**Hand-over after the visit to the electricity utility's meter workshop**

The utility refurbishes meters and has to lay a fresh sealing bead round every housing. It does this by hand today. It will tender for a benchtop Cartesian dispensing robot with three straight axes and one that turns the valve about the upright. Other public workshops can order from the same contract, so plan for 400 a year.

**Work**
- Reach 400 x 400 x 150 mm, turning ±360°.
- Valve up to 6 kg; tray with work up to 11 kg.
- Speeds 800 mm/s level, 320 mm/s upright, 800°/s turning.
- Return to a taught point within ±0.02 mm.
- At least 175 mm between the work table and the tool seat at its lowest.
- Two shifts, a cycle about every 10 s.

**Place**
- Each bench place is 700 mm wide and 1,000 mm deep, under a hood at 1,300 mm. Trays of 400 x 400 mm must stay within it as they move. They are loaded from the front or right.
- Two people lift it into place: 50 kg at most.
- 230 V single phase, rated 200 W; short peaks are allowed.
- Sealant drips. Operators lean a hand on the lower part of the machine, say 100 N, and nothing may jam.

**What it must fit**
- Valve holders clamp on a 10 mm h7 shank, 20 mm long, with an M5 thread in its end.
- Tray plates have a 5 x 5 pattern of M4 screws at 40 mm pitch, entering 5 mm.
- The valve controller has a 37-pin D plug, with 16 inputs and 16 outputs at 24 V.

**Safety and upkeep**
- Two-channel stop circuit, category 3 to EN ISO 13849-1. The valve must not sink when power fails.
- The utility's own fitters do repairs with hand tools, and the tender asks for ten years of spares.

We have the usual machine builder's shop, with turning, sheet metal, welding, milling, grinding and assembly. Regular suppliers do mouldings, forgings, castings, gears, profiles, springs, coatings and electronics.

The designer's answer:

**Who moves what**

The first question is which axis carries which. If the tool did all three straight moves, the fore-and-aft axis would push column, beam, head and valve, about 20 kg. Reaching 800 mm/s in 0.15 s would then take 20 x 0.8 / 0.15 = 107 N. If the table carries the work instead, it moves 11 kg plus about 1.4 kg of its own, which needs 66 N. The price is depth. A 400 mm tray sweeps back to 475 mm behind the base's middle, and the pendant socket stands 354.5 mm in front of it. That makes 830 mm of the 1,000 allowed, so X is a moving table.

The head runs sideways (Y) on a beam. A second column on the right would stiffen it, but it would have to stand outside the tray. The base would grow to about 650 mm and the right side would be obstructed. I use one column, rear left, whose inner face clears a centred 400 mm tray by 6 mm.

The cost is sag. Head, lifting parts and valve come to about 13.4 kg (my estimate, to be weighed). At the right end they hang 448 mm from the column's axis, which gives 59 N m. The column is a 6063 extrusion, 86 x 112 mm with 5 mm walls, I ≈ 2.2 x 10⁶ mm⁴. Its top turns by 59,000 x 406 / (69,000 x 2.2 x 10⁶) = 0.16 mrad, so the tool sinks 0.07 mm, and the bending of beam and deck adds to that. The sag repeats, so taught points absorb it.

Four M8 tie rods run from under the deck through the column into the beam's floor. The working moments add less than 1 kN to any rod, and dowels fix the position.

For height, table top at 157 mm plus 175 clear plus 150 of stroke puts the raised tool seat at 482 mm or more. I set it at 506, with the beam's underside at 530.

**Driving 800 mm/s without a fast motor**

A 10 mm lead screw would have to turn at 4,800 rpm, where a stepper has little torque left. A 16-tooth 3GT belt pulley moves 48 mm a turn and needs 1,000 rpm. There the 60 mm five-phase motor still gives about 0.6 N m: 2π x 0.6 / 0.048 = 78 N. X needs 66 N and Y 13.4 x 0.8 / 0.15 = 72 N. The 6 N left on Y for friction and rotor inertia is thin, so the ramp may have to ease off near top speed. Near standstill the motor pulls 144 N; a 9 mm belt at 20 N/mm carries 180.

The motors run open loop. A full step is 0.096 mm, so microstepping is needed. With 5 N of friction the rotor lags by 0.96 x (5/144) / 2π = 0.005 mm, inside ±0.02. A lost step goes unnoticed until the next homing.

X runs on two 15 mm rails, Y on two 12 mm rails, with four blocks to an axis. The tool hangs 110 mm in front of the Y rails. Weight puts about 150 N on a block and acceleration about 115 N more, and the head, set 42 mm to the right of its blocks, adds about 110 N sideways, against a static rating of several kN.

The beam's length follows from its stops: 400 stroke, 1 mm over at each end, a 38 mm yoke, and 22.5 mm at each end for bar and buffer stroke make 485 mm. The yoke passes two arms through slots in the beam's face. The head sits 42 mm to the right of the yoke, which centres the reach within 2 mm of the table. At top speed the loaded head brings ½ x 13.4 x 0.8² = 4.3 J to two urethane buffers.

**Lifting and turning one shaft**

A slide carrying the turning motor would add weight to Z and bring its cable down near the sealant. A ball spline shaft lets both motors stay in the head. At the lowest position 206 mm of shaft stands out below its nut. A 6 kg valve in a ramp pushes with 32 N and, counted at the seat, bends the 18.2 mm shaft by 32 x 206³ / (3 x 206,000 x 5,390) = 0.08 mm; a 12 mm shaft would give 0.44.

About 6.9 kg hangs on Z, or 68 N. A belt lift at 48 mm a turn would need 0.52 N m just to hold, more than the 0.5 N m brake of a 42 mm motor. A 12 x 10 ball screw, geared 24 to 18 teeth, moves 13.3 mm a motor turn, so holding takes 0.14 N m. At top speed the motor lifts with 2π x 0.3 x 0.9 / 0.0133 = 127 N.

R is geared 15 to 60 and gives about 1.0 N m. In a 0.15 s ramp that turns 0.011 kg m², or 6 kg at a 42 mm radius of gyration. Wider valves need a slower ramp.

Screw and shaft hang in matched angular-contact pairs. The spline sleeve runs in two 6808 bearings, preloaded by an inner spacer ground 0.1 mm shorter than the outer. Rail, screw and spline could fight each other, so a shim behind the lift block is ground to the measured gap and the ball nut is centred before tightening.

**Sealant and leaning hands**

The cover's lips hang 5.8 mm outside the walls of the X bed, and those walls rise 4 mm above the deck, so drips land outside. The table straddles the cover. Over a 634 mm span, 1.2 mm sheet with 8 mm lips alone would sink about 8 mm under 100 N. A hat section spot-welded beneath brings that to about 0.9 mm, and 1.5 mm is free above the saddle.

**Making 400 a year**

A base in 3 mm steel sheet would weigh about 13 kg before ribs and seats, and would need milling after welding. I sand-cast it in A356: 7 mm deck, 6 mm walls leaning 3°, drafted ribs, and two deep ribs beside the column's foot. Seats for bed and column are milled. Pads under the deck's M4 threads make 10 mm of metal there.

Bed, column, beam, table and head frame are 6063 extrusions, since each is one section with local milling; the beam takes 194 m a year. Saddle, slider, yoke and the bearing blocks are milled from 6061 plate. Covers are laser-cut, folded steel. Both beam ends take the same ABS cap, so one mould serves.

**Wiring, building and repair**

Supplies, drivers, relay, control board and IO board sit on the bottom plate, with service loops long enough to plug them while the plate lies below the base. The harness climbs the column. One 9 mm cable arches from beam to head, with a plug at each end. At a cycle every 10 s it flexes about 1.4 million times a year, so it must be quick to change.

The safety relay cuts motor power 0.3 s after a stop. Stopping Y in that time takes 36 N.

The X unit is built on the bench and bolted in from below. Column and beam follow, then the head, console and bottom plate. Plugged holes in the beam's back reach the Y motor and idler screws with the rails in place. Rails, bearings, belts and motors are catalogue types.

**Check against the brief**

- Reach 400 x 400 x 150 mm, ±360°: met, with 406 x 402 x 154 mm between the stops, for valves that stay within 78 mm of the shaft's axis. A wider one meets the column when it turns at the left end.
- Loads and speeds: met by calculation for Z, where 68 N of weight and 15 N of ramp stand against 127 N. X has 12 N and Y 6 N left for friction and rotor, so both ramps are to be tested. R has nothing left for friction at the inertia above, so its ramp must be longer than 0.15 s; how long is to be tested.
- Repeatability ±0.02 mm: to be tested, homing included.
- Clear height 175 mm: met, 199.
- Width 700 mm: met, 596 without the cable and the guard; at the right end the head passes the base's edge by 12 mm.
- Depth 1,000 mm: met, 830 with a moving tray, without the guard and the pendant's plug, which have 170 mm left.
- Loading from the front or right: both sides are free in the model; the guard's door must keep them so.
- Hood at 1,300 mm: the cable reaches 1,086 near mid-travel and rises further with the head at the left, where it may also bow out past the base. To be tested.
- Mass 50 kg: met, 42 without the guard, which has to be lifted in separately.
- 230 V: met, the supplies take 100 to 240 V. 200 W rated: to be tested. I expect under 110 W for the motors at steady speed and 258 W in ramps.
- Shank, tray screws: met, 10 h7 x 20 with M5, and 5 x 5 M4 at 40 mm. D socket: it has the 37 pins, but the 24 V for its signals has to come from the valve controller's side; whether it does, and on which pins, is to be asked of the utility. The table's threads end 5 mm down; cut right through, they would let a screw that enters over 10 mm scrape the cover.
- Leaning hand: to be tested. The calculated sag takes 0.9 mm of the 1.5 free, and the welded cover's flatness takes a share of the rest.
- Hands near the tray: missed. At 800 mm/s it sweeps over the part they lean on and passes the column at 6 mm. A guard round tray and head, within the bench place, must keep them out, with a door in the stop circuit that stays locked until both stand still; the console's keys and buttons, which it would shut in, must move outside. Opening the door costs loading time, as the open-loop motors lose their power and must be reset and homed. The guard's frame, its room beside the head's cable, the door's lock and the new place of the keys and buttons are to be worked out.
- Drips: to be tested. The X bed is covered, but sealant on the deck can run into the gap beside it, and the beam's slots stay open, with only the blocks' wipers behind them. A seal for the gap and a shield for the slots are to be worked out before release.
- Stop circuit: laid out for category 3, to be validated. The stop and reset buttons sit in a separate switch box. It is packed with every robot, as are the pendant and the bypass plugs for empty sockets, since the motors get no power while the stop chain is open.
- Valve held at power loss: the brake holds 3.5 times the torque needed; how far the valve sinks before it grips is to be tested. Missed if the Z belt breaks: the brake acts through that belt, so the valve drops. The brake must move to the ball screw, where a sensor cuts its current when the screw outruns the motor; room for it, and the drop before it grips, are to be worked out.
- Two shifts: cable life to be tested, and whether reset and homing after each loading still allow a cycle of about 10 s. The life of guides, screw, bearings and belts is to be worked out, as is that of the safety relay, which would switch at every loading.
- Hand-tool repair: met for the motors and the X, Y and Z belts. The R belt loops round the spline shaft, which has to be drawn out first; whether hand tools do for that is to be tried. Missed for the Z guide, the spline shaft and the spline sleeve's bearings, whose shim or spacer may have to be ground anew. For these, our tender lists a whole head as a spare, set in our shop and held by four screws; it is a dear one, and the utility has yet to say whether it accepts that. Ten years of spares rests on supply agreements still to be made.

**A valve that can drop, a tray that can crush**

The moved brake, the guard, the moved keys and buttons, and the seal and shield against drips are not in the model that follows. All of them hold up its release.

design.py (build123d, millimetres) builds the pieces and their assembly, and ends with product, the parts list, where each made piece names the folder of its shop programs. Its other words: bodies: what moves as one, the first standing still; joins: how the copies of a body hold; joints: a tree, each at 0 in the pose drawn; stops: copies that meet at the end of a range; couples: gears, screws, belts and cables; cables: drawn only; order: each copy with the way it comes from, and how far; show: about six seconds of the product at work; carries: the load of its use; yearly: how many are made in a year; spec: the ratings, loads, sizes and flows of such a product; drives: what moves each axis; tools: tool points with their payload; unit: two parts of one bought reducer or screw; tolerances: datums, sizes and fits that matter, by piece. Part 1 of 4:

FILE: design.py
"""Benchtop Cartesian dispensing robot with four axes: a table (X, along y), a head on a cantilevered beam (Y, along x), and a spline shaft that lifts (Z) and turns (R)."""
import functools
import math

from build123d import *


UP, DOWN, LEFT, RIGHT, FRONT, BACK = (0, 0, 1), (0, 0, -1), (-1, 0, 0), (1, 0, 0), (0, -1, 0), (0, 1, 0)
SIDES = (-1, 1)
PITCH = {2.5: 0.45, 3: 0.5, 4: 0.7, 5: 0.8, 6: 1, 8: 1.25, 20: 1.5}
CLEAR = {2.5: 2.9, 3: 3.4, 4: 4.5, 5: 5.5, 6: 6.6, 8: 9}
TIGHT, SLIP = -0.02, 0.02  # a dowel is pressed into one piece, and slides into the other
NIP = 0.3  # bearings stand proud of their seats, so that what is screwed on them clamps the rings
THIN, SHEET, PLATE, STOUT, HEAVY = 1.21, 1.52, 1.9, 2.66, 3.04  # 18, 16, 14, 12 and 11 gauge


def grid(xs, ys):
    return [(x, y) for x in xs for y in ys]


def row(first, pitch, count):
    return [first + pitch * k for k in range(count)]


def ring(radius, angles, centre=(0, 0)):
    return [(centre[0] + radius * math.cos(math.radians(a)), centre[1] + radius * math.sin(math.radians(a))) for a in angles]


def square(pitch, centre=(0, 0)):
    return [(centre[0] + x * pitch / 2, centre[1] + y * pitch / 2) for x, y in grid(SIDES, SIDES)]


def at_z(spots, z):
    return [(x, y, z) for x, y in spots]


def at_y(spots, y):
    return [(x, y, z) for x, z in spots]


def at_x(spots, x):
    return [(x, y, z) for y, z in spots]


# ---- Base and console
BASE_W, BASE_D, RIM, DECK = 584, 563, 20, 125
LEAN, BASE_CORNER, BASE_EDGE = 3, 12, 6
BASE_WALL, DECK_T, RIB_T, RIB_Z = 6, 7, 6, 96
CROSS_RIBS = (-140, 15)
DEEP_RIBS, DEEP_RIB_Z = (-177.5, 147.5), 50  # x and y of the two deep ribs that box in the column's foot
DECK_PAD = (12, 3, 2)  # diameter, height and root radius of the pad under each thread in the deck, low so that it freezes with the deck
DECK_HOLES = grid((-260, -180), row(-75, 60, 3)) + grid((180, 260), row(45, 60, 3))
FEET = grid((-274, 274), (-263.5, 263.5))
PLATE_SCREWS = grid((-280, 280), (-90, 90)) + [(-130, 269.5), (0, -269.5), (150, -269.5)]
FRONT_NOTCH, REAR_NOTCH = (-232, -50, 80), (-60, 248, 88)  # from x, to x, top
CONSOLE_W, CONSOLE_D, CONSOLE_TOP, CONSOLE_SLOPE = 548, 66, 102, 8
CONSOLE_FRONT = -BASE_D / 2 - CONSOLE_D
CONSOLE_BOLTS, CONSOLE_BOLT_Z = (-240, -90, 125, 240), 99
LIP_SCREWS = [(x, CONSOLE_FRONT + 15) for x in (-200, 0, 200)]
PANEL_X, PANEL_Y, OVERLAY_W, OVERLAY_D, OVERLAY_T = -196, 36, 50, 54, 0.5
KEYS, BUTTONS = [(15.5, y) for y in (-8, 8)], [(36.5, y) for y in (-12, 10)]
WINDOW_W, WINDOW_D = 18.4, 15
DISPLAY = (20.2, 16, 7)  # the body of a DA04-11
PANEL_POSTS, PANEL_POST_L, PANEL_BOARD = grid((-19, 19), (-20, 20)), 8, (47, 49)
D9_SPOTS, D25_SPOT = [(-244, 70), (-244, 47)], (-72, 47.5)
DSUB = {9: (16.3, 25, 19.3, 20.5), 25: (38.4, 47, 41.3, 42.9), 37: (54.8, 63.5, 57.7, 59.1)}  # IEC 60807-3: widths of the nose, the screws, the rear shell and the panel's cut-out
D_NOSE_H, D_REAR_H, D_CUT_H = 7.9, 10.7, 11.4

# ---- Electrics in the base
REAR_Y, REAR_H = 271, 73
REAR_D37, REAR_D9, FAN_SPOT, INLET_SPOT = (-5, 56), (62, 56), (135, 55), (212, 55)
FAN_SIZE, FAN_T, FAN_PITCH, INLET_CUT = 60, 15, 50, (47, 28)
REAR_SCREWS = [(x, REAR_Y - 13) for x in (-45, 90, 180, 240)]
MOTOR_SUPPLY, LOGIC_SUPPLY, RELAY_AT, EARTH_STUDS, BASE_EARTH = (215, 20), (215, -155), (105, 10), [(262, 205), (262, 226)], (60, 190)
MOTOR_SUPPLY_SIZE, LOGIC_SUPPLY_SIZE, RELAY_SIZE, DRIVER_SIZE = (97, 159, 38), (97, 99, 36), (76, 100, 45), (85, 52, 25)
UNIT_FEET = {"Motor supply": grid((-33, 33), (-55, 55)), "Logic supply": [(0, -27.5), (0, 27.5)], "Relay": [(0, -40), (0, 40)], "Driver": [(-36, 0), (36, 0)]}
DRIVERS = [(-10, y) for y in row(-110, 70, 4)]
CONTROL_AT, CONTROL_BOARD, CONTROL_POST_L, BOARD_T = (-170, -120), (150, 110), 10, 1.6
CONTROL_POSTS = grid((-70, 0, 70), (-50, 50))
IO_AT, IO_BOARD, IO_POSTS = (-90, 203), (150, 90), grid((-70, -27, 27, 70), (-40, 40))

# ---- Belt drive of X and Y, in its own frame: x along the belt, z out of the motor's face
TOOTH, BELT_T, TOOTH_H, PITCH_LINE = 3, 1.27, 1.14, 0.381  # 3GT: pitch, back, teeth, and the cords' height over the pulley; it works at up to 20 N for each mm of width
GROOVE_MOUTH, GROOVE_ROOT = 1.9, 1
DRIVE_TEETH, BELT_W, BELT_Z = 16, 9, 9.8
DRIVE_R = DRIVE_TEETH * TOOTH / 2 / math.pi - PITCH_LINE
BIG_MOTOR, BIG_LENGTH, BIG_FLANGE, BIG_HOLES, BIG_PILOT, BIG_SHAFT = 60, 56, 7, 50, 36, 8
WEB_T, SHAFT_L = 7, 20
CLAMP_Z, CLAMP_JAW, CLAMP_L, CLAMP_BASE, CLAMP_H = 26, 13.1, 26, 5, 17
CLAMP_BOLTS, JAW_BOLTS, CLAMP_BACK, JAW_BACK, CLAMP_SEAT = [(x, -2) for x in (-9.5, 9.5)], [(x, -2.6) for x in (-4, 4)], 2.6, -4, (-12.5, 6.1)
CLAMP_FACE = 0.1 - DRIVE_R - BELT_T  # the teeth lie in grooves, and the plate squeezes the belt's back by 0.1
TONGUE_W, TONGUE_H, SLIDE_T, NOTCH_END = 16, 8, 5, -15.5
IDLER_LOCKS, JACK = [(-4, y) for y in (-12.5, 12.5)], (4.8, 3.5)
SLACK, TAKE_UP = 4, 2.3  # how far an idler slides inward to take its belt, and outward to tension it
STOP_D, STOP_L, STOP_DISC, STOP_STUD, STOP_STROKE = 10, 14, 1.5, 8, 5  # two urethane buffers at each end take 4.3 J, the loaded axis at top speed, in 4.6 mm and at 1.2 kN each
SENSOR_HOLES, SENSOR_EAR, FLAG_HOLES = (-8, 8), 2.5, (-14, -7.5)

# ---- X unit, from the middle of the bed's underside
X_CENTRE, BED_Z, X_STROKE, X_OVER, X_MIDDLE, TABLE_Y = 35, 104, 400, 3, 72, -2
BED_W, BED_WALL, BED_H, BED_FRONT, BED_REAR, X_SEAT = 124, 2.5, 25, -266.5, 377, 8
X_RAILS, X_RAIL_L, X_RAIL_HOLES, X_BLOCKS = (-42, 42), 520, row(-240, 40, 13), (-28, 28)
X_MOTOR_Y, X_IDLER_Y, X_SENSOR, X_FLAG_Y = -222, 348, (-19.5, -164), -34
BED_BOLTS, BED_DOWELS = grid((-54, 54), (-238, -80, 85, 250)), [(54, -180), (54, 205)]
DOWEL_SLOT, SLOT_LEAD = (8, 5.05), 0.3  # the front dowel places the bed, and the rear one stands in a slot and only aims it
COVER_W, COVER_TOP, COVER_FRONT, COVER_REAR, COVER_LIP = 138, 147, -271, 380, 8
HAT_W, HAT_H, HAT_BRIM, HAT_ANGLE = 80, COVER_LIP - THIN, 12, 45
POST_T, POST_BOLTS, COVER_BOLTS = 9.53, (-46, 46), (-62, 62)
POST_YS, POST_H = (BED_FRONT + 5, BED_REAR - 5), COVER_TOP - THIN - BED_Z - X_SEAT
SADDLE_Z, SADDLE_L, SADDLE_T, SADDLE_W, SADDLE_STEP = 128, 100, 9.5, 168, 3
TABLE, TABLE_TOP, TABLE_T, TABLE_H, TABLE_LEG, TABLE_PITCH, TABLE_CORNER = 170, 157, 7, 12, 10, 40, 2.5
BELLY_W, BELLY_T, TABLE_SEATS, TABLE_SEAT_D = 90, 1.5, grid((-9.5, 35), (-10, 10)) + [(-9.5, -40)], 7
SADDLE_H = TABLE_TOP - TABLE_H - SADDLE_Z
TABLE_BOLTS, TABLE_DOWELS = grid((-79.5, 79.5), (12, 30)), grid((-79.5, 79.5), (-25,))  # with the table at its rear end, a key reaches these screws behind the base
X_STOPS = [(x, X_MIDDLE + s * (X_STROKE / 2 + X_OVER + SADDLE_L / 2 + STOP_L), s) for s in SIDES for x in X_RAILS]  # the faces of the stop blocks, and which way they run
STOP_BLOCK, STOP_BLOCK_BOLTS, STOP_Z = (14, 26, 26), (6.5, 19.5), SADDLE_Z + SADDLE_T / 2 - BED_Z - X_SEAT
JAW_WAY = (14, 19.5)  # width and floor of the notch through which a key reaches the belt clamp
# Miniature guideways: rail width and height, block width, length and height, block's hole spacing across and along, depth of its M3 threads
MGN15C, MGN12C, MGN12H = (15, 10, 32, 42, 16, 25, 20, 4), (12, 8, 27, 34.7, 13, 20, 15, 3.5), (12, 8, 27, 45.4, 13, 20, 20, 3.5)

# ---- Column, and the beam from the middle of its lower front edge
COLUMN_AT, COLUMN_W, COLUMN_WALL, BEAM_Z = (-214, 206), 86, 5, 530
COLUMN_D, COLUMN_Z = 112, DECK - 1.5  # it stands on a seat that is milled into the deck with the bed's seats, and left bare
COLUMN_H, GROOVE_W, GROOVE_D = BEAM_Z - COLUMN_Z, 30, 2.5
RODS, COLUMN_DOWELS, ROD_L, ROD_SEAT, JAM_WELL = grid((-22, 22), (-45, 45)), [(0, -49), (0, 49)], 450, 101, (18, 5)
BEAM_X, BEAM_L, BEAM_H = -8.5, 485, 93
LOW_LIP, TOP_LIP, LIP_T, SLOT_H, STRIP_T = 11.5, 86, 2.5, 6.5, HEAVY
BEAM_FLOOR, BEAM_CEILING, BEAM_ROOF, BEAM_BACK, Y_FACE, Y_SEAT, Y_AXIS = 10, 89.5, 86.5, 107.5, 49, 39.5, 48.5
Y_STROKE, Y_OVER, CARRIAGE_X, HEAD_OFFSET = 400, 1, 17, 42
Y_MIDDLE = (BEAM_FLOOR + BEAM_CEILING) / 2
Y_RAILS, Y_RAIL_L, Y_RAIL_HOLES, Y_BLOCKS = (25, 74.5), 483, row(-225, 25, 19), (-17.5, 17.5)
Y_MOTOR_X, Y_IDLER_X, Y_CLAMP_X, HARNESS_HOLE, HARNESS_HOLE_D = 212.5, -231.5, -10, (COLUMN_AT[0] - BEAM_X, 68), 30
SLIDER_L, SLIDER_H, SLIDER_T, YOKE_L, YOKE_T, YOKE_FOOT, YOKE_WEB, YOKE_SEAT = 59, 77.5, 8, 38, 5, -9, 3.6, 6
SLIDER_Y = Y_SEAT - MGN12C[4] - SLIDER_T
YOKE_NECK, YOKE_ENDS, YOKE_ARMS = -0.7, (3, 101), (LOW_LIP + 0.7, TOP_LIP - 0.8)  # its arms reach through the beam's two slots
YOKE_BOLTS, YOKE_DOWELS = grid((-10, 10), Y_RAILS), [(0, z) for z in Y_RAILS]
HEAD_BOLTS, HEAD_DOWELS = grid((-11, 11), (8.5, 95)), [(0, 8.5), (0, 95)]
# A stop bar stands across each end of the beam's mouth, and carries two buffers and the strip
BAR_X, BAR_BACK, BAR_WELL = Y_STROKE / 2 + Y_OVER + YOKE_L / 2 + STOP_STROKE, SLIDER_Y - 1, STOP_L - STOP_STROKE
BAR_BOLT, BAR_STOPS, STRIP_BOLTS = (12, 9), [(10.3, z - Y_MIDDLE) for z in Y_RAILS], [(12, z) for z in (-14.5, 14.5)]
BAR_SEAT, BAR_PLAY, BAR_SEAT_Y, BAR_SEAT_R = 0.4, 0.1, (2.9, 20.9), 21  # each bar slides into seats that are milled into floor and ceiling, behind the lips
Y_SENSOR, Y_FLAG_Y, Y_FLAG_L, FLAG_WAY, LEAD_WAY = (8, STRIP_T + 3), 14, 15.5, 11.5, (13, 14.5)
Y_MOTOR_BOLTS, Y_LOCK_BOLTS = square(BIG_HOLES, (Y_MOTOR_X, Y_AXIS)), [(Y_IDLER_X - x, Y_AXIS + y) for x, y in IDLER_LOCKS]
KEY_HOLES, KEY_HOLE = Y_MOTOR_BOLTS + Y_LOCK_BOLTS, 7.5  # motor and idler are reached through the beam's back, so that the rails stay on
BEAM_BOARD_AT, BEAM_BOARD, BEAM_POSTS, BEAM_POST_L = (-200, 47), (44, 60), [(0, -25), (0, 25)], 8
CAP_T, CAP_TAB, CAP_DISH, CAP_WALL, CAP_BOLTS = 6, 17, 2, 2, grid((45, 106), (-41, 41))
BEAM_GLAND, SLEEVE_D, SLEEVE_H, GLAND_BEND = (-197.5, 65), 30, 27, 35
GLAND_M, SPIGOT_L, SLEEVE_RELIEF, RELIEF_D, SLEEVE_BORE, GLAND_THREAD, GLAND_WELL = 20, 8, 1.6, 17.8, 14, 11, 16
COLUMN_IN_BEAM = (COLUMN_AT[0] - BEAM_X, COLUMN_D / 2)

# ---- Head, from the spline shaft's axis; heights from the bench
SHAFT_Y, HEAD_W, HEAD_TOP, HEAD_BOTTOM, HEAD_STEP = 72, 136, 865, 553, 531
CROWN, BOW_R, HEAD_REAR, STEP_Y = -37, 250, 74, 47.6
SIDE_SCREWS, HEAD_GLAND, LID_T = [(57, z) for z in row(540, 85, 4)], (-48, 44), 6.35
FRAME_W, FRAME_FACE, FRAME_T, FRAME_RIB, RIB_FRONT = 133.4, 61, 8, 59.5, 50.5
FRAME_Z, FRAME_TOP, FRAME_BACK = HEAD_STEP + THIN, HEAD_TOP - LID_T, FRAME_FACE + FRAME_T
TIP_Z, TIP_D, TIP_L, SPLINE_D = 506, 10, 20, 18.2
Z_STROKE, Z_OVER, SCREW_AT, SCREW_LEAD = 150, 2, (0, 41), 10
# What follows lies under the head's cover
Z_RAIL_X, Z_SEAT, Z_RAIL_Z, Z_RAIL_L, Z_RAIL_HOLES = 42, 62, 714.5, 205, row(-87.5, 25, 8)
BLOCK_W, HOUSING_Z, HOUSING_TOP, SPLINE_LOW, SPLINE_HIGH = 118, HEAD_BOTTOM + THIN, 600, 561, 589
LEAD_WAY_H, FOOT_FLOAT, FOOT_RELIEF, FOOT_RELIEF_D, CLIP_BOLTS = 21, 1, 8, 10, [(x, 51) for x in (16, 44)]
BUFFER_D, BUFFER_H, BUFFER_SEAT = 14, 24, 14  # Z's buffers: a urethane cushion on a steel base, which reaches up to the screw's seat
HOUSING_BOLTS, HOUSING_DOWELS = grid((-14, 54), (566, 586)), [(5, 576), (27, 576)]
MOUNT_HOLES, FLOOR_BOLTS, LIP_BOLTS = grid((-34, 34), (-26, 12)), [(-50, -7), (50, -7)], [(-63, 60), (63, 60)]
SLEEVE_Z, SLEEVE_TOP, NUT_D, NUT_L, NUT_SCREWS, WIPER_D = 558, 612, 30, 50, (577, 585), 26
R_NOSE_D, R_SEAT, R_BORE = 44, 40.02, 21
R_TEETH, R_MOTOR_TEETH, R_RIM, R_TOP, R_BELT_Z, PULLEY_BOLTS = 60, 15, 604, 616, 606, ring(17.5, row(45, 90, 4))
LIFT_Z, LIFT_T, LIFT_NOSE, LIFT_EAR, EAR_H, Z_BLOCK_Z, Z_BUFFER = 776, 20, 20.5, 6, 10, 791, (Z_RAIL_X, 30)
SHIM_T, NUT_BORE, R_PRELOAD = 1, 24.4, 0.1
NUT_BOLTS, Z_FLAG_BOLTS, Z_SENSOR_Z = ring(16, row(45, 90, 4), SCREW_AT), [(41, 782), (41, 790)], 814
BRACKET_Z, BRACKET_T, BRACKET_FRONT = 818, 18, 18.5
BRACKET_TOP = BRACKET_Z + BRACKET_T
BRACKET_BOLTS, BRACKET_DOWELS = [(x, 827) for x in (-28, 20, 54)], [(x, 827) for x in (-16, 30)]
SMALL_MOTOR, SMALL_HOLES, SMALL_PILOT, SMALL_SHAFT, R_LENGTH, Z_LENGTH = 42, 31, 22, 5, 39, 89
R_MOTOR, Z_MOTOR, TAIL_SLOTS, SHORT_BELT_W = (-44, 39), (-44, -3), [(x, -29) for x in (-9, 9)], 6
Z_MOTOR_TEETH, SCREW_TEETH, Z_BELT_Z = 24, 18, 843
SPLINE_CAP, LIFT_CAP, SCREW_CAP = ring(31, (50, 180, 310)), ring(17, (30, 150, 270)), ring(15.5, (0, 180, 270))
R_SENSOR_X, R_BRACKET_BOLTS = 42.5, [(54, -5), (54, 5)]
HEAD_BOARD_AT, HEAD_BOARD, HEAD_POSTS, HEAD_POST_L = (-43, 690), (30, 90), [(0, -39), (0, 25)], 5
BACK_BOLTS, LID_BOLTS, BACK_Z = grid((-63, 63), (660, 845)), [(x, 65) for x in (-24, 15, 55)], 634
# Ball bearings: bore, outside, width, outside of the inner ring. 708 and 7001 are angular-contact pairs, matched back to back so that clamping them preloads them
BEARINGS = {"708": (8, 22, 7, 12.5), "686": (6, 13, 5, 8.2), "7001": (12, 28, 8, 17.1), "6808": (40, 52, 7, 44.5)}


# ---- Features
HOLE_TABLE = []


def piece(build):
    """Builds a piece once, and keeps its table of holes with it."""
    @functools.cache
    @functools.wraps(build)
    def built(*sizes):
        first = len(HOLE_TABLE)
        part = build(*sizes)
        part.holes = HOLE_TABLE[first:]
        return part
    return built


def aim(spot, way):
    """The place of a screw or a hole at spot, pointing along way."""
    return Location(Plane(spot, z_dir=-Vector(way)))


def outline(corners):
    """A face from corners (x, y), or (x, y, radius) where they are rounded."""
    face = Face(Wire.make_polygon([Vector(c[0], c[1]) for c in corners]))
    for radius in {c[2] for c in corners if len(c) > 2 and c[2]}:
        chosen = [Vector(c[0], c[1]) for c in corners if c[2:] == (radius,)]
        face = face.fillet_2d(radius, [v for v in face.vertices() if any((Vector(v) - c).length < 1e-6 for c in chosen)])
    return face if face.normal_at().Z > 0 else -face


def box(x0, x1, y0, y1, radius=0):
    return outline([(x0, y0, radius), (x1, y0, radius), (x1, y1, radius), (x0, y1, radius)])


def disc(d, centre=(0, 0)):
    return Pos(*centre) * Face(Wire.make_circle(d / 2))


def slot(length, width, centre=(0, 0), angle=0):
    a, r = (length - width) / 2, width / 2
    edges = [Edge.make_line((-a, -r), (a, -r)), Edge.make_three_point_arc((a, -r), (a + r, 0), (a, r)), Edge.make_line((a, r), (-a, r)), Edge.make_three_point_arc((-a, r), (-a - r, 0), (-a, -r))]
    return Location((*centre, 0), angle) * Face(Wire(edges))


def hexagon(across):
    return outline(ring(across / math.sqrt(3), row(0, 60, 6)))


def mirrored(half):
    """A symmetric outline from its right half."""
    return half + [(-c[0], *c[1:]) for c in reversed(half)]


ALONG_Y = Plane((0, 0, 0), x_dir=RIGHT, z_dir=FRONT)


def pad(faces, start, end, along="z", mode=Mode.ADD, taper=0):
    """Extrudes sketches drawn in (x, y), (x, z) or (y, z) from start to end along the third axis."""
    plane = {"z": Plane.XY.offset(start), "y": ALONG_Y.offset(-start), "x": Plane.YZ.offset(start)}[along] if isinstance(along, str) else along.offset(start)
    way = {"z": UP, "y": BACK, "x": RIGHT}[along] if isinstance(along, str) else along.z_dir
    faces = [plane * f for sketch in (faces if isinstance(faces, list) else [faces]) for f in sketch.faces()]
    way = Vector(way) * math.copysign(1, end - start)
    extrude([f if f.normal_at().dot(way) > 0 else -f for f in faces], abs(end - start), dir=way, mode=mode, taper=taper)


def cut(faces, start, end, along="z", taper=0):
    pad(faces, start, end, along, Mode.SUBTRACT, taper)


def spin(profile, mode=Mode.ADD):
    """Revolves a profile of (diameter, z) about the z axis."""
    revolve(ALONG_Y * outline([(c[0] / 2, *c[1:]) for c in profile]), Axis.Z, mode=mode)


def sink(spots, way, steps, **entry):
    """Cuts holes whose wall runs through (diameter, depth), and lists them."""
    tool = Solid.revolve(ALONG_Y * outline([(0, 0), *[(d / 2, -z) for d, z in steps], *([(0, -steps[-1][1])] if steps[-1][0] else [])]), 360, Axis.Z)
    add([aim(spot, way) * tool for spot in spots], mode=Mode.SUBTRACT)
    HOLE_TABLE.extend(dict(entry, at=Vector(spot), way=Vector(way)) for spot in spots)


def floor_of(d, depth, through):
    return [(d, depth)] if through else [(d, depth), (0, depth + 0.3 * d)]


def drill(spots, way, d, depth, through=True):
    sink(spots, way, [(d, 0), *floor_of(d, depth, through)], d=d, depth=depth, through=through)


def tap(spots, way, m, depth, through=False):
    core = round(m - PITCH[m] + 0.01, 1) if m > 2.5 else 2.05
    drilled = depth if through else depth + 2 * PITCH[m]
    sink(spots, way, [(m, 0), (m, depth), *([] if through else [(core, depth), *floor_of(core, drilled, False)])], d=core, depth=drilled, through=through, tap=m, thread=depth)


def ream(spots, way, d, depth, through=False):
    """Holes for dowels, with a lead-in."""
    core, cone = round(d) - 0.2, round(d) + 0.6
    sink(spots, way, [(cone, 0), (d, 0.3), (d, depth), *([] if through else [(core, depth), *floor_of(core, depth + 0.8, False)])], d=core, depth=depth + 0.8 * (not through), through=through, ream=d, reamed=depth, cone=cone)


def counterbore(spots, way, m, depth, head, seat):
    sink(spots, way, [(head, 0), (head, seat), (CLEAR[m], seat), (CLEAR[m], depth)], d=CLEAR[m], depth=depth, through=True, head=head, seat=seat)


def spot_face(spots, way, d, depth):
    sink(spots, way, [(d, 0), (d, depth)], d=0, depth=depth, head=d, seat=depth)


def countersink(spots, way, m, depth, below=0):
    cone = 2.24 * m + 2 * below
    sink(spots, way, [(cone, 0), (CLEAR[m], (cone - CLEAR[m]) / 2), (CLEAR[m], depth)], d=CLEAR[m], depth=depth, through=True, cone=cone)


def seat(spot, way, d, depth):
    """An H7 seat for a bearing or a nut, with a lead-in."""
    sink([spot], way, [(d + 1, 0), (d, 0.5), (d, depth)], bore=d, depth=depth, cone=d + 1)


def fold(plane, a, b, angle, radius, t):
    """Bends the sheet that lies on plane along its edge from a to b, which has the sheet on its right. Gives the plane of the flange beyond: x along the bend from a, y away from it."""
    a, b = plane.from_local_coords(a), plane.from_local_coords(b)
    n, along = plane.z_dir, (b - a).normalized()
    axis = Axis(a + n * (t + radius if angle > 0 else -radius), along * math.copysign(1, angle))
    revolve(Face(Wire.make_polygon([a, b, b + n * t, a + n * t])), axis, abs(angle))
    return Plane(Vertex(a).rotate(axis, abs(angle)).center(), x_dir=along, z_dir=n.rotate(Axis((0, 0, 0), axis.direction), abs(angle)))


def flange(plane, a, b, angle, length, t, radius=None):
    beyond = fold(plane, a, b, angle, radius or t, t)
    pad(box(0, math.dist(a, b), 0, length), 0, t, beyond)
    return beyond


def moved(spots, by):
    return [(x + by[0], y + by[1]) for x, y in spots]


def wall_y(z):
    """The outside of the base's front wall at a height."""
    return -BASE_D / 2 + (z - RIM) * math.tan(math.radians(LEAN))


WALL_IN = Vector(BACK).rotate(Axis.X, -LEAN)
CONSOLE_BOLT_SPOTS = [Vector(x, wall_y(CONSOLE_BOLT_Z), CONSOLE_BOLT_Z) for x in CONSOLE_BOLTS]
CONSOLE_FACE = Plane((0, CONSOLE_FRONT, CONSOLE_TOP), x_dir=RIGHT, z_dir=Vector(UP).rotate(Axis.X, CONSOLE_SLOPE))
PANEL = Plane(CONSOLE_FACE.from_local_coords((PANEL_X, PANEL_Y)), x_dir=RIGHT, z_dir=CONSOLE_FACE.z_dir)


# ---- Base
def base_skin(rim):
    grow = (RIM - rim) * math.tan(math.radians(LEAN))
    with BuildPart() as skin:
        pad(box(-BASE_W / 2 - grow, BASE_W / 2 + grow, -BASE_D / 2 - grow, BASE_D / 2 + grow, BASE_CORNER + grow), rim, DECK, taper=LEAN)
        fillet(skin.edges().group_by(Axis.Z)[-1], BASE_EDGE)
    return skin.part


def trough():
    with BuildPart() as hollow:
        pad(box(X_CENTRE - BED_W / 2 - 2.5, X_CENTRE + BED_W / 2 + 2.5, BED_FRONT - 1.8, BASE_D, 4), DECK + 1, BED_Z - 1.5, taper=2)
        fillet(hollow.edges().group_by(Axis.Z)[0], 2)
    return hollow.part


def lug(spot, d):
    """A boss that runs out into the nearest wall, or into both at a corner."""
    x0, x1, y0, y1 = [v + s * (d if s * v > half - 20 else d / 2) for v, half in zip(spot, (BASE_W / 2, BASE_D / 2)) for s in SIDES]
    return box(x0, x1, y0, y1, d / 2 - 0.5)


def hanging(half, bottom, draft=2, root=3):
    """Half the section of a rib or boss under the deck, with draft and a root radius."""
    under = DECK - DECK_T
    return [(half - (under - bottom) * math.tan(math.radians(draft)), bottom, 1), (half, under, root), (half + 4, under), (half + 4, under + 1)]


def base_room():
    """The hollow under the deck, with its ribs and bosses."""
    w, d, low = BASE_W / 2 - BASE_WALL + 0.5, BASE_D / 2 - BASE_WALL + 0.5, RIM - 0.5 / math.tan(math.radians(LEAN))
    rods, under = moved(RODS, COLUMN_AT), DECK - DECK_T
    rib, deep = outline(mirrored(hanging(RIB_T / 2 + 0.5, RIB_Z + 8))), outline(mirrored(hanging(RIB_T / 2 + 0.7, DEEP_RIB_Z, 1)))
    boss = lambda d, bottom, root=3: Solid.revolve(ALONG_Y * outline([(0, bottom), *hanging(d / 2, bottom, root=root), (0, under + 1)]), 360, Axis.Z)
    with BuildPart() as room:
        pad(box(-w, w, -d, d, BASE_CORNER - 2), low, under, taper=LEAN)
        fillet(room.edges().group_by(Axis.Z)[-1], 3)
        cut(Pos(X_CENTRE) * outline(mirrored(hanging(BED_W / 2 + BASE_WALL + 3, RIB_Z))), -BASE_D, BASE_D, "y")
        cut([Pos(y) * rib for y in CROSS_RIBS] + [Pos(DEEP_RIBS[1]) * deep], -BASE_W, BASE_W, "x")
        cut([Pos(rods[0][0]) * rib, Pos(DEEP_RIBS[0]) * deep], DEEP_RIBS[1], BASE_D, "y")
        cut(Pos(rods[2][0]) * rib, CROSS_RIBS[1], DEEP_RIBS[1], "y")
        add([Pos(*spot) * boss(22, ROD_SEAT - 2) for spot in rods], mode=Mode.SUBTRACT)
        add([Pos(*spot) * boss(14, under - 5) for spot in moved(COLUMN_DOWELS, COLUMN_AT)], mode=Mode.SUBTRACT)
        add([Pos(*spot) * boss(DECK_PAD[0], under - DECK_PAD[1], DECK_PAD[2]) for spot in DECK_HOLES], mode=Mode.SUBTRACT)
        cut([lug(spot, 25) for spot in FEET] + [lug(spot, 16) for spot in PLATE_SCREWS], under + 1, low - 1, taper=1.2)
    return room.part


def base_casting(stock=0):
    """The base as it is cast, with stock on the rim and on the bed's seats."""
    skin, low = base_skin(RIM - stock), RIM - 10
    with BuildPart() as casting:
        add(skin)
        add(base_room(), mode=Mode.SUBTRACT)
        add(trough(), mode=Mode.SUBTRACT)
        with BuildPart(mode=Mode.PRIVATE) as seats:
            pad([box(X_CENTRE + s * 53 - 7.5, X_CENTRE + s * 53 + 7.5, BED_FRONT + 10, BASE_D, 3) for s in SIDES], BED_Z - 2, BED_Z - 1.5)
            pad([box(X_CENTRE + s * 53 - 7.5, X_CENTRE + s * 53 + 7.5, BED_FRONT + 10, BASE_D, 3) for s in SIDES], BED_Z - 1.5, BED_Z + stock, taper=3)
            add(skin, mode=Mode.INTERSECT)
        add(seats.part)
        for (x0, x1, top), y in ((FRONT_NOTCH, -BASE_D / 2), (REAR_NOTCH, BASE_D / 2)):
            cut(outline([(x0 - 3, low), (x1 + 3, low), (x1, top, 6), (x0, top, 6)]), y * 1.01, y * 0.95, "y")
    return casting.part


MOTOR_WINDOW = Pos(X_CENTRE, X_MOTOR_Y) * box(-33, 33, -33, 40, 10)
COLUMN_SEAT = Pos(*COLUMN_AT) * box(-COLUMN_W / 2 - 1, COLUMN_W / 2 + 1, -COLUMN_D / 2 - 1, COLUMN_D / 2 + 1, 7.5)
HARNESS_D, SPOT_DEPTH, EARTH_SEAT_D = 32, 1.6, 32


@piece
def make_base():
    with BuildPart() as base:
        add(base_casting())
        cut(MOTOR_WINDOW, RIB_Z - 1, BED_Z)
        cut(COLUMN_SEAT, COLUMN_Z, DECK)
        cut(disc(HARNESS_D, COLUMN_AT), DECK - DECK_T - 1, DECK)
        tap(at_z(DECK_HOLES, DECK), DOWN, 4, 6)
        ream(at_z(moved(COLUMN_DOWELS, COLUMN_AT), COLUMN_Z), DOWN, 5 + TIGHT, 6.5)
        ream(at_z(moved(BED_DOWELS, (X_CENTRE, 0)), BED_Z), DOWN, 5 + TIGHT, BED_Z - RIB_Z, True)
        drill(at_z(moved([X_SENSOR], (X_CENTRE, 0)), BED_Z - 1.5), DOWN, 12, BED_Z - 1.5 - RIB_Z)
        counterbore(at_z(moved(BED_BOLTS, (X_CENTRE, 0)), RIB_Z), UP, 5, BED_Z - RIB_Z, 11, SPOT_DEPTH)
        drill(at_z(moved(RODS, COLUMN_AT), COLUMN_Z), DOWN, CLEAR[8], COLUMN_Z - ROD_SEAT)
        spot_face(at_z(moved(RODS, COLUMN_AT), ROD_SEAT - 2), UP, 17, 2)
        cut(disc(EARTH_SEAT_D, BASE_EARTH), RIB_Z, RIB_Z + SPOT_DEPTH)
        tap(at_z([BASE_EARTH], RIB_Z + SPOT_DEPTH), UP, 4, BED_Z - 1.5 - RIB_Z - SPOT_DEPTH, True)
        tap(at_z(FEET, RIM), UP, 6, 14)
        tap(at_z(PLATE_SCREWS, RIM), UP, 4, 10)
        drill([spot - WALL_IN * 0.5 for spot in CONSOLE_BOLT_SPOTS], WALL_IN, CLEAR[4], BASE_WALL + 1)
    return base.part


UNITS = {"Motor supply": [MOTOR_SUPPLY], "Logic supply": [LOGIC_SUPPLY], "Relay": [RELAY_AT], "Driver": DRIVERS}
UNIT_SCREWS = [spot for name, places in UNITS.items() for place in places for spot in moved(UNIT_FEET[name], place)]
PLATE_POSTS = moved(CONTROL_POSTS, CONTROL_AT) + moved(IO_POSTS, IO_AT)


@piece
def make_bottom_plate():
    w, d, nose = BASE_W / 2 - 2, BASE_D / 2 - 2, CONSOLE_W / 2 - 4
    with BuildPart() as plate:
        pad(outline(mirrored([(nose, CONSOLE_FRONT + 7, 5), (nose, -d, 2), (w, -d, 10), (w, d, 10)])), 0, SHEET)
        cut([disc(CLEAR[6], s) for s in FEET] + [disc(CLEAR[4], s) for s in PLATE_SCREWS + LIP_SCREWS + REAR_SCREWS], 0, SHEET)
        cut([disc(CLEAR[3], s) for s in UNIT_SCREWS] + [disc(4.2, s) for s in PLATE_POSTS] + [disc(4, s) for s in EARTH_STUDS], 0, SHEET)
        cut([slot(44, 4, s, 90) for s in grid(row(100, 12, 12), (-228,)) + grid(row(-230, 12, 12), (-228,))], 0, SHEET)
    return plate.part


def d_shell(width, height, radius=2):
    """A D outline whose sides lean by 10 degrees."""
    w, h = width / 2 + radius * (1 / math.tan(math.radians(40)) - 1), height / 2
    return outline(mirrored([(w - height * math.tan(math.radians(10)), -h, radius), (w, h, radius)]))


def jack_spots(pins, spot):
    return [(spot[0] + s * DSUB[pins][1] / 2, spot[1]) for s in SIDES]


def d_cutout(pins, spot):
    return [Pos(*spot) * d_shell(DSUB[pins][3], D_CUT_H)] + [disc(3.2, s) for s in jack_spots(pins, spot)]


@piece
def make_rear_panel():
    x0, x1, t = REAR_NOTCH[0] - 6, REAR_NOTCH[1] + 6, SHEET
    with BuildPart() as panel:
        pad(box(x0, x1, -22, -2 * t), 0, t)
        flange(Plane.XY, (x0, -2 * t), (x1, -2 * t), 90, REAR_H - 2 * t, t)
        cut([disc(5.4, (x, y - REAR_Y)) for x, y in REAR_SCREWS], 0, t)
        holes = d_cutout(37, REAR_D37) + d_cutout(9, REAR_D9) + [disc(CLEAR[4], s) for s in square(FAN_PITCH, FAN_SPOT)]
        holes += [slot(2 * math.sqrt(28 ** 2 - y * y), 4, (FAN_SPOT[0], FAN_SPOT[1] + y)) for y in row(-21, 7, 7)]
        holes += [Pos(*INLET_SPOT) * box(-INLET_CUT[0] / 2, INLET_CUT[0] / 2, -INLET_CUT[1] / 2, INLET_CUT[1] / 2, 1)]
        cut([Pos(0, -RIM) * h for h in holes], -t, 0, "y")
    return panel.part


@piece
def make_console():
    t, cheek_r, gap = SHEET, 3.5, 0.25
    top = CONSOLE_FACE.offset(-t)
    half, front_turn, rear_turn = CONSOLE_W / 2 - cheek_r - t, 90 - CONSOLE_SLOPE, 90 + CONSOLE_SLOPE + LEAN
    back = lambda turn: 2 * t * math.tan(math.radians(turn / 2))
    slope, lean = math.radians(CONSOLE_SLOPE), math.tan(math.radians(LEAN))
    y0, y1 = back(front_turn), (wall_y(CONSOLE_TOP) - CONSOLE_FRONT) / (math.cos(slope) - math.sin(slope) * lean) - back(rear_turn)
    with BuildPart() as console:  # the corners stay open by a hair
        pad(box(-half, half, y0, y1), 0, t, top)
        front = fold(top, (half, y0), (-half, y0), -front_turn, t, t)
        drop, over = CONSOLE_TOP - y0 - RIM - 2 * t, cheek_r + t
        pad(outline([(0, 0), (2 * half, 0), (2 * half, 0.5), (2 * half + over, 0.5, 2), (2 * half + over, drop - 0.5), (2 * half, drop - 0.5), (2 * half, drop), (0, drop), (0, drop - 0.5), (-over, drop - 0.5), (-over, 0.5, 2), (0, 0.5)]), 0, t, front)
        flange(front, (0, drop), (2 * half, drop), -90, 20, t)
        flange(top, (-half, y1), (half, y1), -rear_turn, 19, t)
        for s in SIDES:
            a, b = ((-half, y0), (-half, y1)) if s < 0 else ((half, y1), (half, y0))
            cheek = fold(top, a, b, -90, cheek_r, t)
            local = lambda y, z: tuple(cheek.to_local_coords(Vector(cheek.origin.X, y, z)))[:2]
            fore, aft = local(CONSOLE_FRONT + t + gap, RIM), local(wall_y(RIM) - gap, RIM)
            high = [local(CONSOLE_FRONT + t + gap, CONSOLE_TOP - 7), local(wall_y(CONSOLE_TOP + 2.5) - gap, CONSOLE_TOP + 2.5)]
            ends = [(0, 0), (y1 - y0, 0)][::-s]
            pad(outline([ends[0], ends[1], (ends[1][0], 0.6), high[1], aft, fore, high[0], (ends[0][0], 0.6)]), 0, t, cheek)
        (w, d), (x, y) = [size / 2 + 0.7 for size in DISPLAY[:2]], KEYS[1]
        cut([box(-w, x, -d, d, 0.5) + slot(2 * y + 9, 9, (x, 0), 90)] + [disc(8.2, s) for s in BUTTONS] + [disc(4.2, s) for s in PANEL_POSTS], 0, -t, PANEL)
        cut([h for spot in D9_SPOTS for h in d_cutout(9, spot)] + d_cutout(25, D25_SPOT)[:1], CONSOLE_FRONT, CONSOLE_FRONT + t, "y")
        tap(at_y(jack_spots(25, D25_SPOT), CONSOLE_FRONT), BACK, 3, t, True)
        cut([disc(5.4, s) for s in LIP_SCREWS], RIM, RIM + t)
        cut([disc(5.4, (x, 0)) for x in CONSOLE_BOLTS], 0, t, Plane((0, wall_y(CONSOLE_BOLT_Z), CONSOLE_BOLT_Z), x_dir=RIGHT, z_dir=-WALL_IN))
    return console.part


@piece
def make_overlay():
    with BuildPart() as overlay:
        pad(box(-OVERLAY_W / 2, OVERLAY_W / 2, -OVERLAY_D / 2, OVERLAY_D / 2, 4), 0, OVERLAY_T)
        cut([box(-WINDOW_W / 2, WINDOW_W / 2, -WINDOW_D / 2, WINDOW_D / 2, 0.3)] + [disc(8.8, s) for s in KEYS], 0, OVERLAY_T)
    return overlay.part


def bare_board(size, posts):
    with BuildPart() as board:
        pad(box(-size[0] / 2, size[0] / 2, -size[1] / 2, size[1] / 2), 0, BOARD_T)
        cut([disc(3.2, s) for s in posts], 0, BOARD_T)
    return board.part


@piece
def make_control_board():
    return bare_board(CONTROL_BOARD, CONTROL_POSTS)


@piece
def make_io_board():
    return bare_board(IO_BOARD, IO_POSTS)


@piece
def make_beam_board():
    return bare_board(BEAM_BOARD, BEAM_POSTS)


@piece
def make_panel_board():
    return bare_board(PANEL_BOARD, PANEL_POSTS)


@piece
def make_head_board():
    return bare_board(HEAD_BOARD, HEAD_POSTS)


# ---- Pieces that X and Y share
def idler_window(place, end):
    """The window that guides an idler slide."""
    w = TONGUE_W / 2 + 0.1
    return place * box(NOTCH_END, end, -w, w, 2.1)


BELT_EDGE = BELT_Z + BELT_W - CLAMP_Z - 0.1


@piece
def make_belt_clamp():
    face = CLAMP_FACE
    with BuildPart() as clamp:
        pad(outline(mirrored([(CLAMP_L / 2, 0), (CLAMP_L / 2, -CLAMP_BASE), (CLAMP_JAW / 2, -CLAMP_BASE, 1.7), (CLAMP_JAW / 2, -CLAMP_H)])), face, CLAMP_BACK, "y")
        cut(box(-CLAMP_L, CLAMP_L, -CLAMP_H, BELT_EDGE), face, -DRIVE_R, "y")
        cut([slot(14, GROOVE_MOUTH, (x, BELT_EDGE - 7), 90) for x in row(-1.5 * TOOTH, TOOTH, 4)], -DRIVE_R, TOOTH_H + 0.05 - DRIVE_R, "y")
        cut(box(-CLAMP_L, CLAMP_L, -CLAMP_H, -CLAMP_BASE), JAW_BACK, CLAMP_BACK, "y")  # the thin jaw runs up beside a wheel's flange, and the base passes over it
        drill(at_y(JAW_BOLTS, face), BACK, CLEAR[2.5], CLAMP_BACK - face)
        tap(at_z(CLAMP_BOLTS, 0), DOWN, 3, CLAMP_BASE, True)
    return clamp.part


@piece
def make_clamp_plate():
    with BuildPart() as plate:
        pad(box(-CLAMP_JAW / 2, CLAMP_JAW / 2, -CLAMP_H, -0.2, 1), 0, HEAVY)
        tap(at_z(JAW_BOLTS, HEAVY), DOWN, 2.5, HEAVY, True)
    return plate.part


@piece
def make_idler_slide():
    with BuildPart() as slide:
        pad(box(-11, 6, -17, 17, 2), -SLIDE_T, 0)
        pad(box(-11, 6, -TONGUE_W / 2, TONGUE_W / 2, 1), 0, TONGUE_H)
        tap([(0, 0, TONGUE_H)], DOWN, 4, TONGUE_H + SLIDE_T, True)
        cut([slot(CLEAR[3] + SLACK + TAKE_UP, CLEAR[3], (x + (SLACK - TAKE_UP) / 2, y)) for x, y in IDLER_LOCKS], -SLIDE_T, 0)
        drill(at_x([JACK], 6), LEFT, CLEAR[3], 8, False)
        tap(at_x([JACK], -11), RIGHT, 3, 9, True)
    return slide.part


def bent_flag(blade):
    t = THIN
    with BuildPart() as flag:
        pad(outline([(-18, -4, 1), (-1.5 * t, -4), (-1.5 * t, 4), (-18, 4, 1)]), 0, t)
        pad(outline([(0, 0), (8, 0), (8, 1.5), *blade]), 0, t, fold(Plane.XY, (-1.5 * t, 4), (-1.5 * t, -4), 90, t, t))
        cut([disc(CLEAR[3], (x, 0)) for x in FLAG_HOLES], 0, t)
    return flag.part


@piece
def make_flag():
    return bent_flag([(12.5, 1.5), (12.5, 7.8), (0, 7.8)])


@piece
def make_y_flag():
    return bent_flag([(5.5, 1.5), (5.5, Y_FLAG_L - 2 * THIN), (0, Y_FLAG_L - 2 * THIN)])


# ---- X unit
def bed_section():
    w, inner, shoulder = BED_W / 2, BED_W / 2 - BED_WALL, X_RAILS[1] - MGN15C[0] / 2
    right = [(w, 0, 0.5), (w, BED_H, 1), (inner, BED_H, 1), (inner, X_SEAT, 0.5), (shoulder, X_SEAT)]
    left = [(-shoulder + 2, X_SEAT), *[(-c[0], *c[1:]) for c in right[3::-1]]]
    return outline(right + [(shoulder, X_SEAT + 1.5), (shoulder - 2, X_SEAT + 1.5), (shoulder - 2, WEB_T), (-shoulder + 2, WEB_T)] + left)


X_STOP_BOLTS = [(x, y + s * along) for x, y, s in X_STOPS for along in STOP_BLOCK_BOLTS]
X_WINDOW = 9  # the slide leaves no gap for a finger; a key reaches the jack screw through a hole in the bed's end


@piece
def make_x_bed():
    with BuildPart() as bed:
        pad(bed_section(), BED_FRONT, BED_REAR, "y")
        cut(idler_window(Location((0, X_IDLER_Y, 0), 90), X_WINDOW), 0, WEB_T)
        cut(box(-BED_W, BED_WALL + 1 - BED_W / 2, TABLE_Y - JAW_WAY[0] / 2, TABLE_Y + JAW_WAY[0] / 2), JAW_WAY[1], BED_H)
        tap([(y, X_IDLER_Y + x, WEB_T) for x, y in IDLER_LOCKS], DOWN, 3, WEB_T, True)
        drill([(-JACK[0], BED_REAR, JACK[1])], FRONT, CLEAR[3], BED_REAR - X_IDLER_Y - X_WINDOW)
        seat((0, X_MOTOR_Y, WEB_T), DOWN, BIG_PILOT, WEB_T)
        tap(at_z(square(BIG_HOLES, (0, X_MOTOR_Y)), WEB_T), DOWN, 4, WEB_T, True)
        tap(at_z(grid(X_RAILS, [X_MIDDLE + y for y in X_RAIL_HOLES]), X_SEAT), DOWN, 3, X_SEAT, True)
        tap(at_z(BED_BOLTS, X_SEAT), DOWN, 5, X_SEAT, True)
        ream(at_z(BED_DOWELS[:1], 0), UP, 5 + SLIP, X_SEAT, True)
        cut(slot(*DOWEL_SLOT, BED_DOWELS[1], 90), 0, X_SEAT)
        chamfer([e for e in bed.edges(Select.LAST) if abs(e.center().Z) < 1e-6 and math.dist(tuple(e.center())[:2], BED_DOWELS[1]) < DOWEL_SLOT[0]], SLOT_LEAD)
        countersink(at_z(X_STOP_BOLTS, 0), UP, 5, X_SEAT, 0.2)
        tap(at_z([(X_SENSOR[0] + x, X_SENSOR[1]) for x in SENSOR_HOLES], WEB_T), DOWN, 2.5, WEB_T, True)
        drill(at_z([X_SENSOR], WEB_T), DOWN, 5, WEB_T)
        countersink(at_z(grid(POST_BOLTS, POST_YS), 0), UP, 4, X_SEAT, 0.2)
    return bed.part


@piece
def make_stop_block():
    w, length, h = STOP_BLOCK
    with BuildPart() as block:
        pad(outline([(0, 0), (length, 0), (length, h - 12), (length - 12, h), (0, h)]), -w / 2, w / 2, "x")
        tap([(0, 0, STOP_Z)], BACK, 4, STOP_STUD + 1.5)
        tap([(0, y, 0) for y in STOP_BLOCK_BOLTS], UP, 5, 10)
    return block.part


@piece
def make_cover_post():
    inner, wide, ledge = BED_W / 2 - BED_WALL - 1, COVER_W / 2 - THIN - 1.5, BED_H - X_SEAT + 1
    with BuildPart() as post:
        pad(outline(mirrored([(34, 6, 3.5), (37, 0), (inner, 0), (inner, ledge, 3.5), (wide, ledge + 3), (wide, POST_H)])), -POST_T / 2, POST_T / 2, "y")
        tap([(x, 0, 0) for x in POST_BOLTS], UP, 4, 10)
        tap([(x, 0, POST_H) for x in COVER_BOLTS], DOWN, 3, 7)
    return post.part


@piece
def make_x_cover():
    t = THIN
    w, y0, y1 = COVER_W / 2 - 2 * t, COVER_FRONT + 2 * t, COVER_REAR - 2 * t
    with BuildPart() as cover:
        pad(box(-w, w, y0, y1), 0, t)
        flange(Plane.XY, (-w, y0), (-w, y1), -90, COVER_LIP - 2 * t, t)
        flange(Plane.XY, (w, y1), (w, y0), -90, COVER_LIP - 2 * t, t)
        for a, b, low in (((w, y0), (-w, y0), DECK + 0.5), ((-w, y1), (w, y1), BED_Z)):
            drop = COVER_TOP - 2 * t - low
            pad(outline([(0, 0), (2 * w, 0), (2 * w, 0.5), (2 * w + 2 * t, 0.5), (2 * w + 2 * t, drop), (-2 * t, drop), (-2 * t, 0.5), (0, 0.5)]), 0, t, fold(Plane.XY, a, b, -90, t, t))
        cut([disc(CLEAR[3], s) for s in grid(COVER_BOLTS, POST_YS)], 0, t)
    return cover.part

@piece
def make_cover_stiffener():  # a hat section under the cover, which then bears a leaning hand
    t, a, w = THIN, math.radians(HAT_ANGLE), HAT_W / 2
    y0, y1 = POST_YS[0] + POST_T / 2 + 1, POST_YS[1] - POST_T / 2 - 1
    web = (HAT_H - t - 3 * t * (1 - math.cos(a))) / math.sin(a)
    with BuildPart() as hat:
        pad(box(-w, w, y0, y1), 0, t)
        for edge in (((-w, y0), (-w, y1)), ((w, y1), (w, y0))):
            flange(flange(Plane.XY, *edge, HAT_ANGLE, web, t), (0, web), (y1 - y0, web), -HAT_ANGLE, HAT_BRIM, t)
    return hat.part


def block_holes(guide):
    return grid((-guide[5] / 2, guide[5] / 2), (-guide[6] / 2, guide[6] / 2))


X_BLOCK_BOLTS = [spot for place in grid(X_RAILS, X_BLOCKS) for spot in moved(block_holes(MGN15C), place)]
X_CLAMP_BOLTS, X_FLAG_BOLTS = [(-y, x) for x, y in CLAMP_BOLTS], [(X_SENSOR[0] - x, X_FLAG_Y) for x in FLAG_HOLES]
X_GROOVE = BED_Z + CLAMP_Z - SADDLE_Z


@piece
def make_saddle():
    w, belly = SADDLE_W / 2, BED_W / 2 - BED_WALL - 1
    with BuildPart() as saddle:
        pad(outline(mirrored([(belly, 0), (belly, SADDLE_STEP), (w, SADDLE_STEP), (w, SADDLE_H), (COVER_W / 2 + 4, SADDLE_H), (COVER_W / 2 + 4, SADDLE_T)])), -SADDLE_L / 2, SADDLE_L / 2, "y")
        cut(box(-CLAMP_SEAT[1], -CLAMP_SEAT[0], -18, 18, 3.3), 0, X_GROOVE)
        counterbore(at_z(X_BLOCK_BOLTS, SADDLE_T), DOWN, 3, SADDLE_T, 6, 3.3)
        countersink(at_z(X_CLAMP_BOLTS, SADDLE_T), DOWN, 3, SADDLE_T - X_GROOVE)
        tap(at_z(X_FLAG_BOLTS, 0), UP, 3, SADDLE_T, True)
        counterbore(at_z(TABLE_BOLTS, SADDLE_STEP), UP, 4, SADDLE_H - SADDLE_STEP, 7.5, 4.3)
        ream(at_z(TABLE_DOWELS, SADDLE_H), DOWN, 4 + TIGHT, 5.5)
    return saddle.part


def table_passage():
    """The way for the cover, between the table's legs and under its belly."""
    w, under = TABLE / 2 - TABLE_LEG, TABLE_H - TABLE_T
    return outline(mirrored([(w, -1), (w, under, TABLE_CORNER), (BELLY_W / 2, under, 0.5), (BELLY_W / 2, under - BELLY_T, 0.5)]))


@piece
def make_table():
    w = TABLE / 2
    grid_holes = grid(row(-2 * TABLE_PITCH, TABLE_PITCH, 5), row(-2 * TABLE_PITCH, TABLE_PITCH, 5))
    with BuildPart() as table:
        pad(box(-w, w, -w, w, 1), 0, TABLE_H)
        cut(table_passage(), -w, w, "y")
        tap(at_z(grid_holes, TABLE_H), DOWN, 4, 5)  # blind, so that an overlong screw can't reach the cover
        spot_face(at_z(TABLE_SEATS, TABLE_H), DOWN, TABLE_SEAT_D, 4)
        tap(at_z(TABLE_BOLTS, 0), UP, 4, 7.5)
        ream(at_z(TABLE_DOWELS, 0), UP, 4 + SLIP, 5.5)
    return table.part


# ---- Column and beam
def column_section():
    def shell(inset):
        w, d, g = COLUMN_W / 2 - inset, COLUMN_D / 2 - inset, GROOVE_W / 2 + inset * 0.4
        return outline(mirrored([(w, -d, 6 - inset * 0.6), (w, -g - GROOVE_D, 1), (w - GROOVE_D, -g, 1), (w - GROOVE_D, g, 1), (w, g + GROOVE_D, 1), (w, d, 6 - inset * 0.6)]))
    with BuildSketch() as section:
        add(shell(0))
        add(shell(COLUMN_WALL), mode=Mode.SUBTRACT)
        for (x, y), d in [(s, 17) for s in RODS] + [(s, 11) for s in COLUMN_DOWELS]:
            add(slot(d + 10, d, (x, y + math.copysign(5, y)), 90) & box(-COLUMN_W, COLUMN_W, -COLUMN_D / 2 + 1, COLUMN_D / 2 - 1))
        add([disc(CLEAR[8], s) for s in RODS], mode=Mode.SUBTRACT)
    return section.face()


@piece
def make_column():
    with BuildPart() as column:
        pad(column_section(), 0, COLUMN_H)
        ream(at_z(COLUMN_DOWELS, 0), UP, 5 + SLIP, 6.5)
        ream(at_z(COLUMN_DOWELS, COLUMN_H), DOWN, 5 + TIGHT, 6.5)
        cut([disc(JAM_WELL[0], s) for s in RODS], COLUMN_H - JAM_WELL[1], COLUMN_H)
    return column.part


def beam_section():
    """An open front chamber for guides and belt, and a closed rear one for motor and harness. The lower rail lies against a shoulder."""
    web, shoulder, high, port = Y_FACE - WEB_T, Y_RAILS[0] + MGN12C[0] / 2, Y_RAILS[1] - MGN12C[0] / 2, CAP_BOLTS[-1][0] - 4
    front = [(0, LOW_LIP, 0.5), (LIP_T, LOW_LIP, 0.5), (LIP_T, BEAM_FLOOR, 0.4), (Y_SEAT, BEAM_FLOOR, 0.4), (Y_SEAT, shoulder), (Y_SEAT - 1.5, shoulder), (Y_SEAT - 1.5, shoulder + 2), (web, shoulder + 2),
             (web, high - 2), (Y_SEAT, high - 2), (Y_SEAT, BEAM_CEILING, 0.4), (LIP_T, BEAM_CEILING, 0.4), (LIP_T, TOP_LIP, 0.5), (0, TOP_LIP, 0.5)]
    skin = outline([(0, BEAM_H, 1.5), (COLUMN_D, BEAM_H, 1.5), (COLUMN_D, 0, 0.5), (0, 0, 0.5), *front])
    return skin - outline([(Y_FACE, BEAM_FLOOR, 2), (BEAM_BACK, BEAM_FLOOR, 2), (BEAM_BACK, 83.5, 1), (port, 83.5, 1), (port, BEAM_ROOF, 1), (Y_FACE, BEAM_ROOF, 2)])


MOTOR_SLOT = slot(80 + BIG_PILOT, BIG_PILOT + 0.1, (Y_MOTOR_X + 40, Y_AXIS))
LEAD_NOTCH = box(-BEAM_L, -BAR_X - LEAD_WAY[0], LEAD_WAY[1], LEAD_WAY[1] + 4, 1.7)
BAR_SEAT_X, BAR_SEAT_Z = BAR_X - BAR_SEAT_R, (BEAM_FLOOR - BAR_SEAT, BEAM_CEILING + BAR_SEAT)
BAR_BOLTS, STRIP_SCREWS = [(s * (BAR_X + BAR_BOLT[0]), BAR_BOLT[1]) for s in SIDES], [(s * (BAR_X + x), Y_MIDDLE + z) for s in SIDES for x, z in STRIP_BOLTS]
JAW_HOLES = [(CARRIAGE_X + Y_CLAMP_X + x, Y_FACE - CLAMP_Z - z) for x, z in JAW_BOLTS]  # a key reaches the belt clamp through these


@piece
def make_beam():
    end, web = BEAM_L / 2, Y_FACE - WEB_T
    with BuildPart() as beam:
        pad(beam_section(), -end, end, "x")
        cut([MOTOR_SLOT, idler_window(Location((Y_IDLER_X, Y_AXIS, 0), 180), 40)], Y_SEAT - 2, Y_FACE, "y")
        cut([box(s * BAR_SEAT_X, s * BEAM_L, *BAR_SEAT_Z, BAR_SEAT_R) for s in SIDES], *BAR_SEAT_Y, "y")
        cut([disc(HARNESS_HOLE_D, HARNESS_HOLE), LEAD_NOTCH], 0, BEAM_FLOOR)
        for m, spots in ((3, grid(Y_RAIL_HOLES, Y_RAILS)), (4, Y_MOTOR_BOLTS)):
            tap(at_y(spots, Y_SEAT), BACK, m, Y_FACE - Y_SEAT, True)
        tap(at_y(Y_LOCK_BOLTS, web), BACK, 3, WEB_T, True)
        drill(at_y(KEY_HOLES, COLUMN_D), FRONT, KEY_HOLE, COLUMN_D - BEAM_BACK)
        drill(at_y(moved(BEAM_POSTS, BEAM_BOARD_AT), COLUMN_D), FRONT, CLEAR[3], COLUMN_D - BEAM_BACK)
        drill(at_z(JAW_HOLES, 0), UP, 5, BEAM_FLOOR)
        countersink(at_z(BAR_BOLTS, 0), UP, 4, BEAM_FLOOR, 0.2)
        countersink(at_z(BAR_BOLTS, BEAM_H), DOWN, 4, BEAM_H - BEAM_CEILING)
        tap(at_z(moved(RODS, COLUMN_IN_BEAM), 0), UP, 8, BEAM_FLOOR, True)
        ream(at_z(moved(COLUMN_DOWELS, COLUMN_IN_BEAM), 0), UP, 5 + SLIP, 6.5)
        tap(at_z([BEAM_GLAND], BEAM_H), DOWN, 20, BEAM_H - BEAM_ROOF, True)
        for s in SIDES:
            tap(at_x(moved(CAP_BOLTS, (0, BEAM_H / 2)), s * end), (-s, 0, 0), 3, 7)
    return beam.part


BAR_L, BAR_H, SENSOR_BAY = BEAM_L / 2 - BAR_X, BAR_SEAT_Z[1] - BAR_SEAT_Z[0] - BAR_PLAY, (12.5, 23)


@piece
def make_stop_bar():
    """x runs outward from the two feet that the yoke meets when the buffers are spent. The bay in the middle takes the home sensor."""
    h, z, well, bay = BAR_H / 2, BAR_STOPS[1][1], STOP_D / 2 + 2.25, SENSOR_BAY[1] / 2
    half = [(z - well, 3.5), (z - well, BAR_WELL, 2.1), (z + well, BAR_WELL, 2.1), (z + well, 0), (h, 0), (h, BAR_L)]
    with BuildPart() as bar:
        pad(outline([(x, height, *radius) for height, x, *radius in mirrored(half)]), STRIP_T, BAR_BACK, "y")
        cut(box(-BAR_L, SENSOR_BAY[0], -bay, bay, 2.1), Y_SENSOR[1], BAR_BACK, "y")
        cut(box(0, BAR_L, -bay, bay), FLAG_WAY, BAR_BACK, "y")
        cut(box(LEAD_WAY[0], BAR_L, -h, h), LEAD_WAY[1], BAR_BACK, "y")
        tap(at_y([(Y_SENSOR[0], z) for z in SENSOR_HOLES], Y_SENSOR[1]), FRONT, 2.5, Y_SENSOR[1] - STRIP_T, True)
        tap(at_y(STRIP_BOLTS, STRIP_T), BACK, 3, 6)
        tap(at_x(BAR_STOPS, BAR_WELL), RIGHT, 4, BAR_L - BAR_WELL, True)
        for s in SIDES:
            tap(at_z([BAR_BOLT], s * h), (0, 0, -s), 4, 8)
    return bar.part
